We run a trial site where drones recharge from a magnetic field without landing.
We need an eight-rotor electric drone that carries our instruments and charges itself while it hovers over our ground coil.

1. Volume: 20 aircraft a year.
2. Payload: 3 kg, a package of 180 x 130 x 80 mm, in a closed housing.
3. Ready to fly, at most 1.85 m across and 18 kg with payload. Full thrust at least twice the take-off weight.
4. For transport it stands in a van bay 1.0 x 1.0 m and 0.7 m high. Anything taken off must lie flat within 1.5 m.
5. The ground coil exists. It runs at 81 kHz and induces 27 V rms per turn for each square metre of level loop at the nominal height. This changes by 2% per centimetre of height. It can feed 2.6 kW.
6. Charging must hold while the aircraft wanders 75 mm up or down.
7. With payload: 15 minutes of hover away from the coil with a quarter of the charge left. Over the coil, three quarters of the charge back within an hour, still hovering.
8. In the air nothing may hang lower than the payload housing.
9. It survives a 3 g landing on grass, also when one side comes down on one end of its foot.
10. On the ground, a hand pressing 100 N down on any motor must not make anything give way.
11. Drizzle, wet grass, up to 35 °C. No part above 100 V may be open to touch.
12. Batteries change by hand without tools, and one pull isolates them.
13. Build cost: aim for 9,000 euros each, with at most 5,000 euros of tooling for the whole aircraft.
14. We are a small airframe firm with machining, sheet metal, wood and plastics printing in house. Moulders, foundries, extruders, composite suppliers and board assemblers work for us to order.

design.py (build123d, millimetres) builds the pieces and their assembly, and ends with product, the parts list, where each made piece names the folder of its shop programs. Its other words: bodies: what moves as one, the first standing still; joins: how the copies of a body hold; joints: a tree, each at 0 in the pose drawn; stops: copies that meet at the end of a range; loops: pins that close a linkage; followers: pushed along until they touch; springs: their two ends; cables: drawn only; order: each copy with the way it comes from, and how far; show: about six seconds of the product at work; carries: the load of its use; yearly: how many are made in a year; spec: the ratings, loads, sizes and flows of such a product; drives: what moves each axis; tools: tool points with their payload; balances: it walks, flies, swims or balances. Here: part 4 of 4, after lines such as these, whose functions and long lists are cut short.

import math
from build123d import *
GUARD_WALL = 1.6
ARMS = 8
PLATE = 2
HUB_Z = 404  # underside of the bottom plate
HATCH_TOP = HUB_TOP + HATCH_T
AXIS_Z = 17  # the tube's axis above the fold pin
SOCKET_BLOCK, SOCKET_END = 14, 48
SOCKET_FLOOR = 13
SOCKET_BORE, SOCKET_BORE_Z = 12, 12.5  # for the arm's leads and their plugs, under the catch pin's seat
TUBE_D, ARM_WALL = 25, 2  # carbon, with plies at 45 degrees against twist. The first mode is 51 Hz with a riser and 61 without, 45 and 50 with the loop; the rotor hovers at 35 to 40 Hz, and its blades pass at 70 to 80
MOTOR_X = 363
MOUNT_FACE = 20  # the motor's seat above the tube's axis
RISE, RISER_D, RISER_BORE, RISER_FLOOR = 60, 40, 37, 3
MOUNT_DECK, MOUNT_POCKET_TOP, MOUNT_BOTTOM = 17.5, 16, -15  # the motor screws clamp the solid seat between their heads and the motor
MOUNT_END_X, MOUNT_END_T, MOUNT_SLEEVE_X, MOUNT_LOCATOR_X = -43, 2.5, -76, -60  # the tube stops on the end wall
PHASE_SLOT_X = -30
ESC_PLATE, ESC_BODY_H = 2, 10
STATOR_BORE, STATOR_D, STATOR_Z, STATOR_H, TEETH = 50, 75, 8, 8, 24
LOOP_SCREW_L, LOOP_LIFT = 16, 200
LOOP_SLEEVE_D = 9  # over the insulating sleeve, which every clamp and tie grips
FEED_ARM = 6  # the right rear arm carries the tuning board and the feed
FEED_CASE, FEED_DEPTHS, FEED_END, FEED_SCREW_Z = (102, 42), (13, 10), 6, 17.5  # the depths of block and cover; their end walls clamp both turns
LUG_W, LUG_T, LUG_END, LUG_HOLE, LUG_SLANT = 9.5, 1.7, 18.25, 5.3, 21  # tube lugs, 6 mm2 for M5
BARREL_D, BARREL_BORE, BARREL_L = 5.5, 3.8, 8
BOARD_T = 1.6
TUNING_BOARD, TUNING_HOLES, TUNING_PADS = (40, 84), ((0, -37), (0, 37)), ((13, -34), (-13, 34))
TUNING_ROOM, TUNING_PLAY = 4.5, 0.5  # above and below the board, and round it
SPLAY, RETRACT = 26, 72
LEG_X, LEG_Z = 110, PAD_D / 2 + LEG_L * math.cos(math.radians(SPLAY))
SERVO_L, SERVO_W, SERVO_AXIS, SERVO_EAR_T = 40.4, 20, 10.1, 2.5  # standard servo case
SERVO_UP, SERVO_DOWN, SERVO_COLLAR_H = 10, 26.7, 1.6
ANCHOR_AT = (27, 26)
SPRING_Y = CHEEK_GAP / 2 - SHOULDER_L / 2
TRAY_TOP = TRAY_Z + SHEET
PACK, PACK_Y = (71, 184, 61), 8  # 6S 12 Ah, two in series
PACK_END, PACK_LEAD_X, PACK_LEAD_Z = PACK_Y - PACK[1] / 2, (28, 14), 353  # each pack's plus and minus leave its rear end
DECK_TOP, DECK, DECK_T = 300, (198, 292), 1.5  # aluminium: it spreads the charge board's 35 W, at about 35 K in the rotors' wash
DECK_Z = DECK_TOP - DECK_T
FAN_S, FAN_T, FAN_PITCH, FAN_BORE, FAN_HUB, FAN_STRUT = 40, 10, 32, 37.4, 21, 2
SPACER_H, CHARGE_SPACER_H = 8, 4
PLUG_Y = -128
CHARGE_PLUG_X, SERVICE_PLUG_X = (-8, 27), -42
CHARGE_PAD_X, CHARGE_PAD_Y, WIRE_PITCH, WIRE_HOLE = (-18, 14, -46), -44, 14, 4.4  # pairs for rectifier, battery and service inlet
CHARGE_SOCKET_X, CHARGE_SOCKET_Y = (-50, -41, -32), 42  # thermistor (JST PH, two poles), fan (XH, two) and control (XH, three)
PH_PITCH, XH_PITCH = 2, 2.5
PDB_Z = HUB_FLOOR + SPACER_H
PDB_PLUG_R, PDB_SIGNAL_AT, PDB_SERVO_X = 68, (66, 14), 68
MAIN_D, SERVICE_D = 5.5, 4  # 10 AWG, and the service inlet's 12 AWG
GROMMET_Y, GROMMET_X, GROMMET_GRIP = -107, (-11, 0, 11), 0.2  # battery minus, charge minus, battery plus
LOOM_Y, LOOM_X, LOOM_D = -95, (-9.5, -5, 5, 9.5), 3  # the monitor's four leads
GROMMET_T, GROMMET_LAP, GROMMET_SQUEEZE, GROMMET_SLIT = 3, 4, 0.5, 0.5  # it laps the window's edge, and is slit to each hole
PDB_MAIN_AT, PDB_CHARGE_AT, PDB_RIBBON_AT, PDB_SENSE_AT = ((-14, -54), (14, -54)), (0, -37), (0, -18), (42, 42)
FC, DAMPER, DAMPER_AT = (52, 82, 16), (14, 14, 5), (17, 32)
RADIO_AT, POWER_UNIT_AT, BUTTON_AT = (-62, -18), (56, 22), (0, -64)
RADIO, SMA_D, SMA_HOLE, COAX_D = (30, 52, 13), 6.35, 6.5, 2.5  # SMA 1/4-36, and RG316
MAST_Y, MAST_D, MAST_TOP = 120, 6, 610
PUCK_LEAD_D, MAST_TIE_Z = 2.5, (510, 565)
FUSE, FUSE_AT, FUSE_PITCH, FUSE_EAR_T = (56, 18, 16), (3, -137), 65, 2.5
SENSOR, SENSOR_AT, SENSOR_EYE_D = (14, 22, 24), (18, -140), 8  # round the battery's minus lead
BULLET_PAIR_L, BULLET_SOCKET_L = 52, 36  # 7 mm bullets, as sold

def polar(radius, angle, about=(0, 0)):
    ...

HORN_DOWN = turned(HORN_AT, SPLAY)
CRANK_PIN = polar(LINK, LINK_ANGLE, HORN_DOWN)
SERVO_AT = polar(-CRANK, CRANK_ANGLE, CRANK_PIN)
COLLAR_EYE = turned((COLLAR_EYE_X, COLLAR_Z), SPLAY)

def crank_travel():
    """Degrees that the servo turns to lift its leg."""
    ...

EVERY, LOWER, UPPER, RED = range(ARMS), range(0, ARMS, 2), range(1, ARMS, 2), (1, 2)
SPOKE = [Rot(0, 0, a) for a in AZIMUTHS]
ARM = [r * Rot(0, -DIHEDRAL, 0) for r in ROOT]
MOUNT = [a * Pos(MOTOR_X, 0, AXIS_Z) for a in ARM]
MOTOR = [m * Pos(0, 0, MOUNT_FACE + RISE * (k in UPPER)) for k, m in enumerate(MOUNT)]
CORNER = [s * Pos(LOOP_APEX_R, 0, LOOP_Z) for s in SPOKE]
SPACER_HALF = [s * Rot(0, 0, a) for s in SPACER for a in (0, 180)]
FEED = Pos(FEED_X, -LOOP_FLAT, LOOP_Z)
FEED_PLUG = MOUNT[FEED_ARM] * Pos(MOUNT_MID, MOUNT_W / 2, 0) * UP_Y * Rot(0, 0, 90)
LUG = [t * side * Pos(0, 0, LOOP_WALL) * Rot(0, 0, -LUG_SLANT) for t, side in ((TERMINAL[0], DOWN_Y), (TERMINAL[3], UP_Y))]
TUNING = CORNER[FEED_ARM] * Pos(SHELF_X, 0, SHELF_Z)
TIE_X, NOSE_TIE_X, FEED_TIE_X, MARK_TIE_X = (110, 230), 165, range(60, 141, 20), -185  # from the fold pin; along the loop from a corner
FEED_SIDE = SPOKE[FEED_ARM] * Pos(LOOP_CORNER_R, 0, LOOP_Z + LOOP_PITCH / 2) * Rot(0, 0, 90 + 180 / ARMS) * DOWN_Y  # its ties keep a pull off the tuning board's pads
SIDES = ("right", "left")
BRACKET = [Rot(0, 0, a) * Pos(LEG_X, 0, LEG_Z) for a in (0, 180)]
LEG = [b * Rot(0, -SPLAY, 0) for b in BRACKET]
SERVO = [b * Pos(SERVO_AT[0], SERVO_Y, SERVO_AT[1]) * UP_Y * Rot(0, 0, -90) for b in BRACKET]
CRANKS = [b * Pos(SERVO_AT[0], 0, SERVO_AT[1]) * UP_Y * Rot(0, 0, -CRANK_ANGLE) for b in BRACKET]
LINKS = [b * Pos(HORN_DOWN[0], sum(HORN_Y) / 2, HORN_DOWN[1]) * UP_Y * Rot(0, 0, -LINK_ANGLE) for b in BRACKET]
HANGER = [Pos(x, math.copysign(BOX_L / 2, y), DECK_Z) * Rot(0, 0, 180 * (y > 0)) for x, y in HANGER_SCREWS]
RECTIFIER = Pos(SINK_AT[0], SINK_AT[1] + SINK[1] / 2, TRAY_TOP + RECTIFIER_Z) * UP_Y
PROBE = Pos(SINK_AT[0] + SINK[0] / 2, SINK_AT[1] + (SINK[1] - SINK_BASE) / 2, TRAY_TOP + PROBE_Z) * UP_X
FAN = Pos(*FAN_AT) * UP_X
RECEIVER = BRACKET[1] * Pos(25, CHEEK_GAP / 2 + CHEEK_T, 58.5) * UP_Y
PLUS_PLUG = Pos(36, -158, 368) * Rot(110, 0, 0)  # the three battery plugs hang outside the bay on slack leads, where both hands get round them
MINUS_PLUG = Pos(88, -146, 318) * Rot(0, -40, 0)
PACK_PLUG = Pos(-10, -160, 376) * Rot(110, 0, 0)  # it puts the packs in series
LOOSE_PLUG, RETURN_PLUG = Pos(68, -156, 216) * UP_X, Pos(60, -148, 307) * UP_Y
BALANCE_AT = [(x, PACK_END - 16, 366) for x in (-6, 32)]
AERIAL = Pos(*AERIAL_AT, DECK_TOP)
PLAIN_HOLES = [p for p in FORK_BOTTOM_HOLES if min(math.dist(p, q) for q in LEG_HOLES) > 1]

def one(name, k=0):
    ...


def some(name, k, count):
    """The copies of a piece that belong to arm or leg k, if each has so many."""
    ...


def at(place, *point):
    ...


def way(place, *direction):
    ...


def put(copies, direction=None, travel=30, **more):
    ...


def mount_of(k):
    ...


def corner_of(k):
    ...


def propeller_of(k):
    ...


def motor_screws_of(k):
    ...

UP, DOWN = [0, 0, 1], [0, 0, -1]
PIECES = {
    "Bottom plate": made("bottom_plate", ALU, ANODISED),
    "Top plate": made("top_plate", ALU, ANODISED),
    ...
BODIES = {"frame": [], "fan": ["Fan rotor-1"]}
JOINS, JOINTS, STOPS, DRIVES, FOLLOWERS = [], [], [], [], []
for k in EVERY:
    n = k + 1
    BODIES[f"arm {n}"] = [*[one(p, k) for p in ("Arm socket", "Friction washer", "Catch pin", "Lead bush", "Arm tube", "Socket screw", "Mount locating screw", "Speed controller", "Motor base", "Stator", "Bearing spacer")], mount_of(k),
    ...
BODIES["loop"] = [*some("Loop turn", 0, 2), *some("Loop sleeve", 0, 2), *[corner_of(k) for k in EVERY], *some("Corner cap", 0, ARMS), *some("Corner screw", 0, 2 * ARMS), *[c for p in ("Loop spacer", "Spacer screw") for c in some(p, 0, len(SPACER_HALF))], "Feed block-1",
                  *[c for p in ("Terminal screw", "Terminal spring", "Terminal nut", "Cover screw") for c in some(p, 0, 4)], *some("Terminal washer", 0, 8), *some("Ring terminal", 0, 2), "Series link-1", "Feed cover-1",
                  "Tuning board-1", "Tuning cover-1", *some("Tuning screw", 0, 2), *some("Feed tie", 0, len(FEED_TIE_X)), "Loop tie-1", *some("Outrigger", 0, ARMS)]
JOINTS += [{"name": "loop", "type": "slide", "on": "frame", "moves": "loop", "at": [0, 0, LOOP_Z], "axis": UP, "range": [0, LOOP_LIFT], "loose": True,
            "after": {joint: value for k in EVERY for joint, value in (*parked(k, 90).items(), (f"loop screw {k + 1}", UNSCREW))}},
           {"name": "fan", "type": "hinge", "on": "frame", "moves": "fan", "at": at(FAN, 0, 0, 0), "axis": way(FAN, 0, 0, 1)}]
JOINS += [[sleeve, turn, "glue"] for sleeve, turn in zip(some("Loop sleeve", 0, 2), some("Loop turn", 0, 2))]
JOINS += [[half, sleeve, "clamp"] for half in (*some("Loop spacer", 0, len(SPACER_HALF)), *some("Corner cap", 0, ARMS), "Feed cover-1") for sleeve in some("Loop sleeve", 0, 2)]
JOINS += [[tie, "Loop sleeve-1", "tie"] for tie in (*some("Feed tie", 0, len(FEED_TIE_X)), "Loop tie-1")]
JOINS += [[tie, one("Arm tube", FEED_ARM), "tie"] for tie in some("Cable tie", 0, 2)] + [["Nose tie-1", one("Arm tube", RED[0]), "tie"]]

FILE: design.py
# The knurled brass inserts in the spring collars are melted in, not pressed cold
LOOPS, SPRINGS = [], []
for k, side in enumerate(SIDES):
    b, axis = BRACKET[k], way(BRACKET[k], 0, 1, 0)
    BODIES[f"{side} leg"] = [*[one(p, k) for p in ("Leg head", "Leg tube", "Head screw", "Skid tee", "Tee screw", "Skid", "Spring collar", "Collar insert", "Collar screw", "Pinch screw", "Pinch nut")],
                             *[c for p in ("Leg bush", "Skid pad") for c in some(p, k, 2)]]
    BODIES[f"{side} crank"] = [*[one(p, k) for p in ("Crank", "Crank shaft", "Crank spring pin", "Servo output")], *some("Disc screw", k, 2)]
    BODIES[f"{side} link"] = [c for p in ("Leg link", "Link pin", "Link clip") for c in some(p, k, 2)]
    JOINS += [[one("Leg tube", k), one("Leg head", k), "glue"], [one("Skid tee", k), one("Leg tube", k), "glue"], [one("Spring collar", k), one("Leg tube", k), "clamp"],
              [one("Skid", k), one("Skid tee", k), "glue"], [one("Collar insert", k), one("Spring collar", k), "press"],
              *[[c, one("Leg head", k), "press"] for c in some("Leg bush", k, 2)], *[[c, one("Skid", k), "press"] for c in some("Skid pad", k, 2)],
              *[[c, one(cheek, k), "press"] for c, cheek in zip(some("Crank bush", k, 2), ("Servo cheek", "Spring cheek"))], [one("Crank spring pin", k), one("Crank", k), "press"]]
    JOINTS += [
        {"name": f"{side} retract", "type": "hinge", "on": "frame", "moves": f"{side} crank", "at": at(b, SERVO_AT[0], 0, SERVO_AT[1]), "axis": axis, "range": [0, crank_travel()], "lifted": True},
        {"name": f"{side} link", "type": "hinge", "on": f"{side} crank", "moves": f"{side} link", "at": at(b, CRANK_PIN[0], 0, CRANK_PIN[1]), "axis": axis},
        {"name": f"{side} leg", "type": "hinge", "on": "frame", "moves": f"{side} leg", "at": at(b, 0, 0, 0), "axis": way(b, 0, -1, 0), "range": [-1.3, RETRACT], "lifted": True}]  # it dips as the knee passes straight
    STOPS += [{"joint": f"{side} retract", "at": 0, "between": [one("Crank", k), one("Crank stop", k)]}]
    LOOPS += [{"between": [f"{side} link", f"{side} leg"], "at": at(b, HORN_DOWN[0], 0, HORN_DOWN[1]), "axis": axis}]
    SPRINGS += [{"copy": one("Leg spring", k), "from": [f"{side} leg", at(b, COLLAR_EYE[0], SPRING_Y, COLLAR_EYE[1])], "to": ["frame", at(b, ANCHOR_AT[0], SPRING_Y, ANCHOR_AT[1])]}]
    DRIVES += [{"joint": f"{side} retract", "by": [one("Servo case", k), one("Servo output", k)], "rated": 1.1, "peak": 3.2, "speed": 45}]

JOINS += [[strap, held, "tie"] for strap in some("Battery strap", 0, 2) for held in (*some("Battery", 0, 2), "Battery tray-1")]
JOINS += [["Mast-1", "Mast foot-1", "glue"], ["Puck seat-1", "Mast-1", "glue"]]
JOINS += [[strip, "Battery tray-1", "glue"] for strip in some("Grip strip", 0, 2)] + [[nut, plate, "press"] for kind, plate, count in (("Hatch nut", "Top plate-1", 4), ("Hanger nut", "Deck-1", 4), ("Grommet nut", "Bottom plate-1", 2)) for nut in some(kind, 0, count)]
JOINS += [[tie, "Mast-1", "tie"] for tie in some("Mast tie", 0, 2)]
JOINS += [[unit, seat, "glue"] for unit, seat in (  # on double-sided tape, which peels off; of a plug pair only the fixed half
    *[(damper, face) for damper in some("Damper", 0, 4) for face in ("Hatch-1", "Flight controller-1")], ("GNSS puck-1", "Puck seat-1"), ("Radio receiver-1", "Spring cheek-2"),
    *[(unit, "Hatch-1") for unit in ("Telemetry radio-1", "Power monitor-1", "Arming button-1")], ("Current sensor-1", "Bottom plate-1"), ("Feed plug-1", mount_of(FEED_ARM)),
    *[(plug, "Deck-1") for plug in ("Charge plug-1", "Charge plug-2", "Service plug-1")], ("Gap pad-1", "Deck-1"))]


def arm_steps(k):
    """Rotor, motor and arm k, each built aside."""
    up, down, out, right = [way(ARM[k], *d) for d in ((0, 0, 1), (0, 0, -1), (1, 0, 0), (0, -1, 0))]
    lower, upper = zip(some("Bearing outer ring", k, 2), some("Bearing inner ring", k, 2))
    return [
        {"group": f"rotor {k + 1}", "steps": [put(one("Motor bell", k)), put(one("Motor shaft", k), up, 35), put(one("Magnet ring", k), down, 20), put(one("Rotor washer", k), down, 20)]},
        {"group": f"motor {k + 1}", "steps": [put(one("Motor base", k)), put(one("Stator", k), down, 25), put(list(upper), down, 25), put([one("Bearing spacer", k), one("Shaft spacer", k)], down, 20), put(list(lower), down, 15),
                                              put(f"@rotor {k + 1}", up), put(one("End washer", k), down, 10), put(one("End screw", k), down, 15)]},
        {"group": f"arm {k + 1}", "steps": [put(one("Arm socket", k)), put(one("Catch pin", k), UP, 15), put(one("Friction washer", k), right, 10), put(one("Arm tube", k), out, 45), put(one("Socket screw", k), up, 10), put(mount_of(k), out, 50),
                                            put(one("Mount locating screw", k), up, 15), *[put(one("Riser", k // 2), up, 15)] * (k in UPPER),
                                            put(f"@motor {k + 1}", up, 15), put(motor_screws_of(k), down, 110), put(one("Speed controller", k), down, 25), put(some("Controller screw", k, 2), down, 20),
                                            put(one("Lead bush", k), way(ARM[k], -1, 0, 0), 25)]}]


def leg_steps(k):
    front, rear, along = way(BRACKET[k], 0, 1, 0), way(BRACKET[k], 0, -1, 0), way(LEG[k], 0, 0, -1)
    side, (bush_a, bush_b), (pad_a, pad_b), brace_screws = SIDES[k], some("Leg bush", k, 2), some("Skid pad", k, 2), some("Brace screw", k, 4)
    (horn_pin, crank_pin), (horn_clip, crank_clip), bushes, stop_screws = [some(p, k, 2) for p in ("Link pin", "Link clip", "Crank bush", "Stop screw")]
    outward = way(LINKS[k], 0, 1, 0)
    return [
        {"group": f"{side} crank", "steps": [put(one("Crank", k)), put(some("Leg link", k, 2), outward, 20), put(crank_pin, front, 20), put(crank_clip, outward, 12)]},
        {"group": f"{side} drive", "steps": [put([one("Servo case", k), one("Servo output", k)]), put(one("Crank shaft", k), front, 10), put(some("Disc screw", k, 2), front, 55)]},
        {"group": f"{side} leg", "steps": [put(one("Leg head", k)), put(bush_a, front, 12), put(bush_b, rear, 12), put(one("Leg tube", k), along, 40), put(one("Head screw", k), front, 10),
                                           put(one("Spring collar", k), along, 200), put(one("Collar insert", k), front, 10), put(one("Skid tee", k), along, 65), put(one("Tee screw", k), front, 15), put(one("Pinch screw", k), front), put(one("Pinch nut", k), rear, 12),
                                           put(one("Skid", k), front, 290), put(pad_a, front, 95), put(pad_b, rear, 95)]},
        {"group": f"{side} spring cheek", "steps": [put(one("Spring cheek", k)), put(bushes[1], rear, 10), put(one("Leg spring", k), rear, 10), put(one("Anchor screw", k), rear, 20), put(one("Anchor nut", k), front, 10)]},
        {"group": f"{side} gear", "steps": [put(one("Servo cheek", k)), put(bushes[0], front, 10), put(one("Crank stop", k), front, 10), put(stop_screws[0], rear, 15),
                                            put(one("Cheek brace", k), front, 10), put(brace_screws[:2], rear, 15), put(f"@{side} crank", front, 40),
                                            put(some("Servo spacer", k, 4), rear, 10), put(f"@{side} drive", rear, 50), put(some("Servo screw", k, 4), rear, 60), put(one("Crank spring pin", k), way(CRANKS[k], 0, -1, 0), 20),
                                            put(f"@{side} leg", along, 80), put(horn_pin, front, 25), put(horn_clip, outward, 12), put(f"@{side} spring cheek", front), put([stop_screws[1], *brace_screws[2:]], front, 15),
                                            put(one("Collar screw", k), front, 20), put(one("Leg pin", k), rear, 50), put(one("Leg clip", k), way(BRACKET[k], 1, 0, 0), 14)]}]


LOOP_STEPS = [put(some("Loop turn", 0, 2)), put(some("Loop sleeve", 0, 2), in_place="tied"),  # wound on from tape
              put(["Series link-1", "Ring terminal-1"], [0, -1, 0], 15), put(some("Terminal washer", 0, 4), [0, -1, 0], 10), put(some("Terminal spring", 0, 4), [0, -1, 0], 10),
              put(some("Terminal screw", 0, 4), [0, -1, 0], 20), put("Ring terminal-2", [0, 1, 0], 15), put(some("Terminal washer", 1, 4), [0, 1, 0], 15), put(some("Terminal nut", 0, 4), [0, 1, 0], 15),
              put("Feed block-1", [0, 1, 0], 20), put("Feed cover-1", [0, -1, 0], 15), put(some("Cover screw", 0, 4), [0, -1, 0], 25),
              *[step for k in EVERY for step in (put(corner_of(k), way(SPOKE[k], -1, 0, 0), 40), put(one("Corner cap", k), way(SPOKE[k], 1, 0, 0), 20), put(some("Corner screw", k, 2), way(SPOKE[k], 1, 0, 0), 25),
                                                 put(one("Outrigger", k), way(ARM[k], -1, 0, 0)))],
              *[put(one(p, i), way(place, 1, 0, 0), 15) for p in ("Loop spacer", "Spacer screw") for i, place in enumerate(SPACER_HALF)], put("Tuning board-1", UP, 15), put("Tuning cover-1", UP, 15), put(some("Tuning screw", 0, 2), UP, 25),
              put([*some("Feed tie", 0, len(FEED_TIE_X)), "Loop tie-1"], in_place="tied")]
BOX_STEPS = [put("Box-1"), *[step for i, h in enumerate(HANGER) for step in (put(one("Box hanger", i), way(h, 0, -1, 0), 20), put(one("Box screw", i), way(h, 0, -1, 0), 35),
                                                                             put(one("Box washer", i), path=[[0, 30 * way(h, 0, 1, 0)[1], 0], [0, 0, 40]]),
                                                                             put(one("Box nut", i), path=[[0, 30 * way(h, 0, 1, 0)[1], 0], [0, 0, 40]]))]]
ORDER = [
    *[group for k in EVERY for group in arm_steps(k)], *[group for k in range(2) for group in leg_steps(k)],
    {"group": "loop", "steps": LOOP_STEPS},
    {"group": "box", "steps": BOX_STEPS},
    {"group": "battery stop", "steps": [put("Battery stop-1"), put(["Fan frame-1", "Fan rotor-1"], [1, 0, 0], 15), put(some("Fan screw", 0, 4), [1, 0, 0], 25)]},
    {"group": "tray", "steps": [put("Heat sink-1"), put("Rectifier-1", [0, 1, 0], 45), put(some("Rectifier screw", 0, 2), [0, 1, 0], 45), put("Thermistor-1", [1, 0, 0], 12), put("Battery tray-1", DOWN, 15),
                                put(some("Sink screw", 0, 2), DOWN, 15), put("@battery stop", UP, 75), put(some("Battery stop screw", 0, 4), DOWN, 15), put(some("Grip strip", 0, 2), UP, 10),
                                put("Main fuse-1", UP, 20), put(some("Fuse screw", 0, 2), UP, 30), put(some("Fuse nut", 0, 2), DOWN, 12)]},
    {"group": "deck", "steps": [put("Deck-1"), put(some("Hanger nut", 0, 4), UP, 10), put([*some("Charge spacer", 0, 4), "Gap pad-1"], UP, 15), put("Charge board-1", UP, 15), put(some("Board screw", 1, 4), DOWN), put(some("Board nut", 1, 4), UP, 15),
                                put(["Charge plug-1", "Charge plug-2", "Service plug-1", "Aerial socket-1"], UP, 15), put("Aerial nut-1", DOWN, 15)]},
    {"group": "hatch", "steps": [put("Hatch-1"), put(some("Damper", 0, 4), UP, 10), put(["Flight controller-1", "Telemetry radio-1", "Power monitor-1", "Arming button-1"], UP)]},
    *[{"group": f"lock {k + 1}", "steps": [put(one("Arm lock", k)), put([one("Lock plunger", k), one("Lock ball", k)], UP)]} for k in EVERY],
    {"group": "distribution board", "steps": [put("Distribution board-1"), put(some("Arm plug", 0, ARMS), UP, 10)]},
    {"group": "top plate", "steps": [put("Top plate-1"), put(some("Hatch nut", 0, 4), DOWN, 10), put("Mast foot-1", UP, 10), put("Mast screw-1", DOWN, 15)]},
    put("Bottom plate-1"), put(some("Grommet nut", 0, 2), UP, 10), put(some("Root fork", 0, ARMS), UP, 15), put(some("Bottom screw", 0, len(PLAIN_HOLES)), DOWN, 15),
    put(some("Board spacer", 0, 4), UP, 45), put("@distribution board", UP, 40), put(some("Board screw", 0, 4), DOWN, 25), put(some("Board nut", 0, 4), UP, 40),
    put(some("Tray post", 0, 4), DOWN, 15), put(some("Post screw", 0, 4), UP, 50),
    *[put(f"@{side} gear", DOWN, 100) for side in SIDES], put(some("Cheek screw", 0, 8), DOWN, 20), put("Radio receiver-1", [0, -1, 0], 50), put("Current sensor-1", DOWN, 15),
    put("@top plate", UP, 15), put(some("Top screw", 0, 2 * ARMS), UP, 15),
    *[step for k in EVERY for step in (put(f"@arm {k + 1}", way(SPOKE[k], 1, 0, 0), 30), put(one("Fold bush", k), way(SPOKE[k], 0, 1, 0), 12), put(one("Fold spring", k), way(SPOKE[k], 0, 1, 0), 10),
                                       put(one("Fold pin", k), way(SPOKE[k], 0, 1, 0), 56), put(one("Fold nut", k), way(SPOKE[k], 0, -1, 0), 10))],
    *[put(f"@lock {k + 1}", UP, 20) for k in EVERY], put(some("Lock washer", 0, ARMS), UP, 25), put(some("Lock post", 0, ARMS), UP, 30), put(some("Lock screw", 0, ARMS), UP, 40),
    put("@hatch", UP), put(some("Hatch screw", 0, 4), UP, 15),  # once every lead is plugged into the distribution board
    put("Hub grommet-1", DOWN, 10), put("Grommet frame-1", DOWN, 15), put(some("Grommet screw", 0, 2), DOWN, 20),  # round the leads, which have come down through the open window
    put("Mast-1", UP, 25), put("Puck seat-1", UP, 20), put("GNSS puck-1", UP, 10), put(some("Mast tie", 0, 2), in_place="tied"),
    put("@tray", DOWN, 320), put(some("Deck spacer", 0, 4), DOWN, 320), put("@deck", DOWN, 320), put(some("Deck screw", 0, 4), DOWN, 60),
    put("@box", DOWN, 290), put(some("Hanger screw", 0, 4), DOWN, 20), put("Aerial-1", DOWN, 15),
    put("@loop", UP, LOOP_LIFT), *[put(one("Loop screw", k), way(ARM[k], 0, 0, 1), 20) for k in EVERY], put("Feed plug-1", way(FEED_PLUG, 0, 0, 1), 15), put([*some("Cable tie", 0, 2), "Nose tie-1"], in_place="tied"),
    put("Battery-1", [0, 1, 0], 280), put("Battery-2", [0, 1, 0], 280), put(some("Battery strap", 0, 2), in_place="tied"),
    put(some("Balance plug", 0, 2), [0, -1, 0], 80),
    put(["Pack plug-1", "Plus plug-1", "Minus plug-1", "Service lead plug-1", "Service return plug-1"], [0, -1, 0], 60),
    *[step for k in (*LOWER, *UPPER) for up in [way(ARM[k], 0, 0, 1)] for step in (put(propeller_of(k), up, 15), put(one("Propeller plate", k), up, 10), put(some("Propeller screw", k, 2), up))],
]


def lead(d, colour, *points):
    """A cable through points (body, place, x, y, z); it runs from the point before toward the point after."""
    spots = [Vector(at(*p[1:])) for p in points]
    ways = [((spots[i] - spots[max(i - 1, 0)]).normalized() if i else Vector()) + ((spots[i + 1] - spots[i]).normalized() if i + 1 < len(spots) else Vector()) for i in range(len(spots))]
    return {"d": d, "finish": f"{colour} plastic", "through": [[p[0], list(s), [round(v, 3) for v in w.normalized()]] for p, s, w in zip(points, spots, ways)]}


def fixed(*points):
    return [("frame", Pos(), *p) for p in points]


def twin(start, way_points, socket, pitch):
    """Two thin cores side by side, from a unit to the two poles of a socket."""
    (x, y, z), (u, v, w) = at(*start), socket
    return [lead(1.2, colour, *fixed((x + 0.5 * i, y, z - 0.5 * i), *[(a + 0.5 * i, b, c - 0.5 * i) for a, b, c in way_points], (u, v - pitch / 2 * i, w))) for i, colour in ((1, "red"), (-1, "black"))]


def through_hub(x, y=GROMMET_Y):
    return [(x, y, HUB_Z + z) for z in (-GROMMET_T - 2, PLATE)]


FOLD_SLACK = ((99, 7, 428), (108, 23, 433), (119, 19, 424), (124, 4, 419), (136, 0, 418))  # a bight that pays out the 22 mm which folding takes
PDB_TOP, CHARGE_TOP, FC_TOP = PDB_Z + BOARD_T, DECK_TOP + CHARGE_SPACER_H + BOARD_T, HATCH_TOP + DAMPER[2] + FC[2]
PACK_POLES = [(side * PACK[0] / 2 + x, PACK_END, PACK_LEAD_Z) for side in (1, -1) for x in PACK_LEAD_X]  # right plus and minus, left plus and minus
FUSE_Z, SENSOR_Z, PLUG_Z = TRAY_TOP + FUSE[2] / 2, HUB_Z - SENSOR[2] + SENSOR[1] / 2, DECK_TOP + 7
FUSE_IN, FUSE_OUT, FUSE_CHARGE = [(FUSE_AT[0] + x, FUSE_AT[1] + side * FUSE[1] / 2, FUSE_Z) for x, side in ((20, -1), (-20, 1), (-20, -1))]  # the last two share the stud on the aircraft's side


def arm_cables(k):
    arm, esc_top = f"arm {k + 1}", MOUNT_BOTTOM + ESC_BODY_H
    cables = []
    for d, colour, y, lift, start in ((3, "red", -2.5, -2, (PDB_PLUG_R + 20, -2.5, PDB_TOP + 3)), (3, "black", 2.5, -2, (PDB_PLUG_R + 20, 2.5, PDB_TOP + 3)), (1.8, "white", 0, 2.5, (*PDB_SIGNAL_AT, PDB_TOP))):
        cables.append(lead(d, colour, ("frame", SPOKE[k], *start), *[("frame", SPOKE[k], r, y + side, z + lift - 0.6 * y) for r, side, z in FOLD_SLACK], *[(arm, ARM[k], x, y, SOCKET_BORE_Z + lift) for x in (-2, SOCKET_FLOOR)], (arm, ARM[k], SOCKET_END, y, AXIS_Z + lift),
                           (arm, MOUNT[k], MOUNT_SLEEVE_X, y, lift), (arm, MOUNT[k], MOUNT_END_X, y, lift), (arm, MOUNT[k], -22 + lift, y, esc_top)))
    for y in (-4, 0, 4):
        climb = [(arm, MOUNT[k], PHASE_SLOT_X - 4, y, MOUNT_FACE + RISE / 2)] * (k in UPPER)
        cables.append(lead(2.2, "black", (arm, MOUNT[k], -8, y, esc_top), (arm, MOUNT[k], -22, y, 6), (arm, MOUNT[k], PHASE_SLOT_X, y, MOUNT_DECK - 1), *climb, (arm, MOTOR[k], PHASE_SLOT_X - 1, y, STATOR_Z - 2.5)))
    return cables

def feed_cables():
    """From the loop's start to the tuning board, and the pair from that board and the loop's end to the rectifier."""
    arm, place, corner, lane = f"arm {FEED_ARM + 1}", ARM[FEED_ARM], CORNER[FEED_ARM], MAIN_D / 2
    on_loop = lambda base, *points: [("loop", base, *p) for p in points]
    first, last = [on_loop(lug, (LUG_END, 0, BARREL_D / 2)) for lug in LUG]
    outer, inner = [on_loop(FEED, *[(FEED_CASE[0] / 2 + x, y, 0) for x in (-FEED_END, 2)]) for y in (-lane, lane)]
    loop_pad, feed_pad = [on_loop(TUNING, (x, y, BOARD_T), (x, y, -TUNING_ROOM - GUARD_WALL)) for x, y in TUNING_PADS]
    cables = [lead(MAIN_D, "black", *first, *outer, *on_loop(FEED, (65, -5, 2), (84, -14, 0), (97, -23, 3)), *on_loop(corner, (18, -36, 13)), *loop_pad[::-1])]
    starts = ([*feed_pad, *on_loop(corner, (-7, 37, 21), (-11, 43, 17.5))],
              [*last, *on_loop(FEED, (9, 3, -2), (32, 3, 0)), *inner, *on_loop(FEED, (81, 5, 0)), *on_loop(corner, (-22, -11, -1), (-22, 14, 8), (-17, 37, 17))])
    bights = ([(-65, 156, 18), (-88, 160, 15), (-108, 136, 8), (-103, 82, 7), (-107, 53, 10)], [(-64, 144, 16), (-82, 151, 14), (-103, 139, 14), (-100, 80, 15), (-99, 55, 11)])
    ends = ([(74, -160, 395), (53, -129, 376), (30, -115, 366), (-13, -113, 357), (-44, -117, 354)], [(109, -151, 405), (67, -113, 373), (25, -111, 358), (-11, -116, 350), (-44, -119, 343)])
    for z, start, bight, end in zip((lane, -lane), starts, bights, ends):
        cables.append(lead(MAIN_D, "black", *start, *on_loop(FEED_SIDE, *[(x, LOOP_SLEEVE_D / 2 + lane + 0.1, z) for x in (*FEED_TIE_X, FEED_TIE_X[-1] + 8)]), *on_loop(corner, *bight), (arm, FEED_PLUG, -2 * z, -21, 7)))
        cables.append(lead(MAIN_D, "black", (arm, FEED_PLUG, -2 * z, 21, 7), (arm, place, MOTOR_X - 50, 27, AXIS_Z + 1.5 * z),
                           *[(arm, place, x + dx, TUBE_D / 2 + lane + 0.1, AXIS_Z + z) for x in TIE_X[::-1] for dx in (20, 0, -20)],
                           (arm, place, 40, 30, 1.2 * z), *fixed(*end), ("frame", RECTIFIER, 6.5, math.copysign(7.5, -z), 12)))
    return cables


def battery_cables():
    """Right pack, plus plug, fuse and board; pack to pack; left pack, minus plug, current sensor and board. Each pack has a short plus and a long minus lead."""
    sensor = [(SENSOR_AT[0] + dx, SENSOR_AT[1], SENSOR_Z) for dx in (9, -9)]
    into = lambda plug: [("frame", plug, 0, 0, z) for z in (-3, 2)]
    out_of = lambda plug: [("frame", plug, 0, 0, BULLET_PAIR_L + z) for z in (-2, 3)]
    return [
        lead(MAIN_D, "red", *fixed(PACK_POLES[0], (53, -104, 355), (40, -132, 369), (37, -146, 371)), *into(PLUS_PLUG)),
        lead(MAIN_D, "red", *out_of(PLUS_PLUG), *fixed((36, -227, 339), (34, -231, 325), (31, -223, 313), (28, -204, 310), (25, -169, 324), FUSE_IN)),
        lead(MAIN_D, "red", *fixed(FUSE_OUT, (-9, -118, 340), (-2, -111, 345), (6, -105, 359), (8, -107, 381), *through_hub(GROMMET_X[2]), (13, -103, 429), (14, -86, 439), (14, -63, 428), (*PDB_MAIN_AT[1], PDB_TOP))),
        lead(MAIN_D, "red", *fixed(PACK_POLES[2], (-9, -96, 356), (-11, -121, 372), (-10, -142, 380)), *into(PACK_PLUG)),
        lead(MAIN_D, "black", *out_of(PACK_PLUG), *fixed((-9, -237, 344), (-7, -239, 323), (-3, -222, 311), (6, -173, 335), (14, -155, 347), (31, -123, 354), (43, -98, 354), PACK_POLES[1])),
        lead(MAIN_D, "black", *fixed(PACK_POLES[3], (-12, -93, 348), (2, -100, 343), (55, -103, 339), (104, -102, 336), (127, -116, 312), (121, -133, 298), (108, -144, 299)), *into(MINUS_PLUG)),
        lead(MAIN_D, "black", *out_of(MINUS_PLUG), *fixed((46, -145, 370), (36, -141, 386), *sensor, (-6, -131, 382), (-11, -118, 381), (-12, -110, 387), *through_hub(GROMMET_X[0]),
                                                          (-14, -103, 428), (-13, -87, 438), (-14, -65, 430), (*PDB_MAIN_AT[0], PDB_TOP)))]


def charge_cables():
    """From the rectifier to its plug, from the three plugs to the charge board, and on from the second: plus to the fuse's stud on the aircraft's side, behind the plus plug, and minus to the distribution board."""
    (first, second), outer, pole = CHARGE_PLUG_X, PLUG_Y - 21, 6
    plugs = ((first, PLUG_Y + 21, MAIN_D, ("black", "red")), (second, PLUG_Y + 21, MAIN_D, ("red", "black")), (SERVICE_PLUG_X, PLUG_Y + 12, SERVICE_D, ("black", "red")))
    arch = [(-40, 10), *[polar(18, a, (-18, 0)) for a in (90, 60, 30, 0)]]
    return [
        lead(MAIN_D, "red", ("frame", RECTIFIER, -6.5, -7.5, 12), *fixed((-60, -108, 347), (-44, -108, 342), (-33, -119, 339), (-30, -164, 345), (-24, -183, 332), (-15, -184, 317), (-6, -170, 307), (first + pole, outer, PLUG_Z))),
        lead(MAIN_D, "black", ("frame", RECTIFIER, -6.5, 7.5, 12), *fixed((-62, -114, 335), (-46, -116, 335), (-37, -126, 335), (-36, -160, 340), (-35, -184, 330), (-27, -189, 313), (-19, -178, 302), (first - pole, outer, PLUG_Z))),
        *[lead(d, colour, *fixed((x + way * pole, y, PLUG_Z), *[(pad + way * WIRE_PITCH / 2, CHARGE_PAD_Y + v, CHARGE_TOP + w) for v, w in arch]))
          for (x, y, d, colours), pad in zip(plugs, CHARGE_PAD_X) for way, colour in zip((-1, 1), colours)],
        lead(MAIN_D, "red", *fixed((second - pole, outer, PLUG_Z), (17, -169, 310), (6, -180, 318), (-7, -178, 329), (-15, -165, 337), FUSE_CHARGE)),
        lead(MAIN_D, "black", *fixed((second + pole, outer, PLUG_Z), (40, -170, 314), (41, -179, 327), (37, -177, 343), (23, -155, 358), (3, -120, 368), (0, -109, 382), *through_hub(GROMMET_X[1]),
                                     (-1, -103, 428), (-1, -86, 440), (0, -49, 427), (*PDB_CHARGE_AT, PDB_TOP))),
        lead(MAIN_D, "black", *fixed((SERVICE_PLUG_X - 5, PLUG_Y - 28, 310), (-40, -170, 290), (-14, -158, 258), (6, -152, 236), (30, -150, 229), (52, -150, 246), (60, -160, 280), (60, -158, 296)), ("frame", RETURN_PLUG, 0, 0, 2)),
        lead(MAIN_D, "red", *fixed((SERVICE_PLUG_X + 5, PLUG_Y - 28, 310), (-28, -168, 294), (-8, -164, 266), (24, -158, 234), (48, -156, 218)), ("frame", LOOSE_PLUG, 0, 0, 2))]


def monitor_cables():
    """The monitor's leads to the charge board, the two packs and the current sensor, and the charge board's own to thermistor and fan."""
    thermistor, fan, control = [(x, CHARGE_SOCKET_Y, CHARGE_TOP + 6) for x in CHARGE_SOCKET_X]
    left, right = [(x, y - 6, z + 3) for x, y, z in BALANCE_AT]
    below = ([control, (-41, 20, 316), (-57, -30, 320), (-62, -101, 319), (-52, -148, 325), (-34, -149, 349), (-22, -132, 363), (-13, -107, 374), (-9, -96, 386)],
             [left, (-5, -111, 378), (-5, -110, 385), (-5, -97, 395)], [right, (26, -112, 374), (19, -112, 379), (8, -98, 387)],
             [(SENSOR_AT[0] + 3, SENSOR_AT[1] + SENSOR[1] / 2, HUB_Z - 8), (23, -120, 388), (18, -105, 381), (12, -97, 386)])
    return [
        *[lead(LOOM_D, "black", *fixed(*start, *through_hub(x, LOOM_Y), (x, -100, 438), (x + 8, -94, 452), (36 + x, -64, 452), (POWER_UNIT_AT[0] + x, -16, 452), (POWER_UNIT_AT[0] + x, POWER_UNIT_AT[1] - 20, HATCH_TOP + 6)))
          for start, x in zip(below, LOOM_X)],
        *twin((PROBE, 0, 0, 3), [(-38, -142, 350), (-48, -153, 340), (-66, -150, 322), (-68, -100, 316), (-68, -30, 316), (-58, 20, 320)], thermistor, PH_PITCH),
        *twin((FAN, 0, -FAN_S / 2, 1), [(-36, -144, 370), (-44, -154, 344), (-62, -153, 322), (-65, -100, 318), (-65, -30, 318), (-48, 20, 321)], fan, XH_PITCH)]


def aerial_cable():
    """From the telemetry radio down through the hub's left windows, along the left pack, and round the tray to the aerial."""
    return lead(COAX_D, "brown", *fixed((RADIO_AT[0] - RADIO[0] / 4, RADIO_AT[1] + RADIO[1] / 2 + 15, HATCH_TOP + RADIO[2] / 2),
                                        (-76, 28, 454), (-87, 32, 456), (-99, 28, 454), (-108, 15, 442), (-107, 9, 426), (-101, 8, 408), (-93, 15, 387), (-88, 40, 363), (-88, 76, 344), (-85, 108, 333), (-75, 127, 318), (-63, 134, 310)),
                ("frame", AERIAL, -12, 0, 6))


# Rails and leads:
#   44.4 V, 30 A in hover, 116 A for seconds: two packs in series by the pack plug; the plus plug (the isolator), then the 100 A main fuse; the minus plug; 10 AWG silicone, to the distribution board.
#   44.4 V, 14.5 A an arm, as its controller limits it: arm plug, 16 AWG pair inside the tube, speed controller; three 18 AWG phase leads to the stator. No brakes or encoders: the controllers read back-EMF.
#   5 V, 3 A: fuse and regulator U1 on the distribution board, through the ribbon, for the flight controller; from its ports the GNSS puck, the radios, the monitor and the arming button;
#     from the monitor the current sensor and the charge board's enable. An RG316 lead joins the telemetry radio to its aerial under the deck.
#   7.4 V, 5 A: fuse and regulator U2, for the leg servos, each on a three-core lead. The motor and servo pulses come down the same ribbon, and a twin lead takes them to each speed controller.
#   Loop, 36 A rms at 81 kHz, and 45 A and 335 V at most, all under covers or sleeves: loop, two 30 A fuses side by side and the capacitors on the tuning board;
#     behind them 66 V: feed plug, 10 AWG litz pair along the right rear arm, rectifier.
#   Rectified, 70 V and 33 A: charge plug 1, and the charge board's step-down converter. It holds its output from any inlet between 56 and 86 V, which is about 10 cm of height each way, and nothing latches.
#   12 V, 0.1 A: the charge board's own regulator, for its control and the fan, which so runs whenever the loop feeds it. Only the fan's plug mates with its socket.
#   Charging, 45 A up to 50.0 V, of which at 14.5 kg 30 A fly the aircraft and 15 A put back three quarters of the charge in 36 minutes or more, and at 16.3 kg 36.2 A and 8.8 A do so in 62 or more: 60 A fuse, charge plug 2, and the main fuse's stud on the aircraft's side.
#     The monitor reads the packs' current, each cell and both thermistors. The ground station only trims its field by these, and need not follow the aircraft's wander.
#     The converter stops at 74 A, with its board at 100 C or the heat sink at 90 C, and starts again by itself. It runs only while the monitor enables it: up to 4.2 V a cell, 24 A and 45 C in the packs.
#     The service plug takes a balancing charger on the ground, through a 15 A fuse, with the plus plug in.
#   Stop: the arming button or the radio's kill command stops all motor pulses and, through the monitor, the converter. The plus plug is the packs' only way out:
#     pulled, it leaves the fuse, both boards, the rectifier and the service leads dead, and the packs feed nothing. Without the 5 V the converter cannot start.
CABLES = [
    *[c for k in EVERY for c in arm_cables(k)], *feed_cables(), *battery_cables(), *charge_cables(), *monitor_cables(), aerial_cable(),
    *[lead(3, "white", *fixed((x, PACK_END, z + 3), (x, y + 6, z + 3))) for x, y, z in BALANCE_AT],
    *[lead(1.2, colour, ("frame", s, SERVO_AXIS, 1.3 * i, 4 - SERVO_DOWN), ("frame", b, -2, -64 + 1.3 * i, 70), ("frame", b, -16, -44, 73 + 1.3 * i), ("frame", b, -18, -22, 75 + 1.3 * i), ("frame", b, -15, 1.3 * i - 6, 86), ("frame", b, -26, 1.3 * i, 104),
           ("frame", b, PDB_SERVO_X - LEG_X, 2.5 * i, PDB_TOP - LEG_Z)) for s, b in zip(SERVO, BRACKET) for i, colour in ((-1, "white"), (0, "red"), (1, "black"))],
    lead(2, "black", ("frame", RECEIVER, -12, -6, 5), *fixed((-104, -29, 385), (-94, -19, 392), (-95, -8, 398), (-98, 0, 410), (-98, 6, 444), (-84, 20, 464), (-44, 22, 473), (-24, 20, 474), (-16, 19.5, FC_TOP - 3))),
    lead(3, "grey", *fixed((0, -FC[1] / 2 + 3, FC_TOP - 8), (-12, -54, 462), (-16, -80, 458), (-8, -106, 450), (-14, -106, 436), (-22, -80, 436), (-18, -34, 434), (*PDB_RIBBON_AT, PDB_TOP))),
    lead(2, "black", *fixed((RADIO_AT[0] + RADIO[0] / 4, RADIO_AT[1] + RADIO[1] / 2, 453), (-51, 18, 461), (-34, 9, 477), (-16, 6.5, FC_TOP - 3))),
    lead(2, "red", *fixed((POWER_UNIT_AT[0] - 14, POWER_UNIT_AT[1] - 12, 452), (37, 5, 461), (28, -4, 473), (16, -6.5, FC_TOP - 3))),
    lead(2, "red", *fixed((POWER_UNIT_AT[0], POWER_UNIT_AT[1] + 20, 452), (60, 56, 455), (70, 70, 442), (60, 62, 428), (*PDB_SENSE_AT, PDB_TOP))),
    lead(2, "red", *fixed((-8, BUTTON_AT[1], 451), (-24, -58, 456), (-24, -40, 473), (-20, -24, 475), (-16, -19.5, FC_TOP - 3))),
    lead(PUCK_LEAD_D, "black", *fixed((0, MAST_Y - 16, MAST_TOP + 3), (0, MAST_Y - 9, 596), *[(0, MAST_Y - 4.35, z + dz) for z in MAST_TIE_Z[::-1] for dz in (10, -10)], (2, MAST_Y - 16, 478), (14, 60, 474), (18, 25, 481), (16, 19.5, FC_TOP - 3))),
]


def spin(turns):
    return {f"rotor {k + 1}": 360 * turns * (1 if k in UPPER else -1) for k in EVERY}


product = {
    "name": "Octocopter with charging loop",
    "yearly": 20,
    "pieces": PIECES,
    "bodies": BODIES,
    "joins": JOINS,
    "joints": JOINTS,
    "stops": STOPS,
    "loops": LOOPS,
    "springs": SPRINGS,
    "followers": FOLLOWERS,
    "drives": DRIVES,
    "tools": [{"on": "Deck-1", "at": [0, 0, DECK_Z], "payload_kg": 3}],
    "balances": True,
    "cables": CABLES,
    "order": ORDER,
    "show": [{"move": spin(1), "seconds": 1.2},
             {"move": {**spin(4), **{f"{side} retract": crank_travel() for side in SIDES}}, "seconds": 2, "steady": True},
             {"move": spin(6), "seconds": 1, "steady": True},
             {"move": {**spin(9), **{f"{side} retract": 0 for side in SIDES}}, "seconds": 2, "steady": True}],
    "carries": [{"on": ["Box-1"], "newtons": 30}],
    "spec": {"grams": 11500, "volts": 44.4, "watts": 1350,  # estimates: 14.5 kg at take-off less the payload, and the power in hover
             "loads": [{"on": "Motor base-2", "newtons": 42, "way": way(MOTOR[1], 0, 0, 1)}, {"on": "Skid tee-1", "newtons": 220, "way": UP}]},  # a rotor's full thrust; a 3 g landing
}
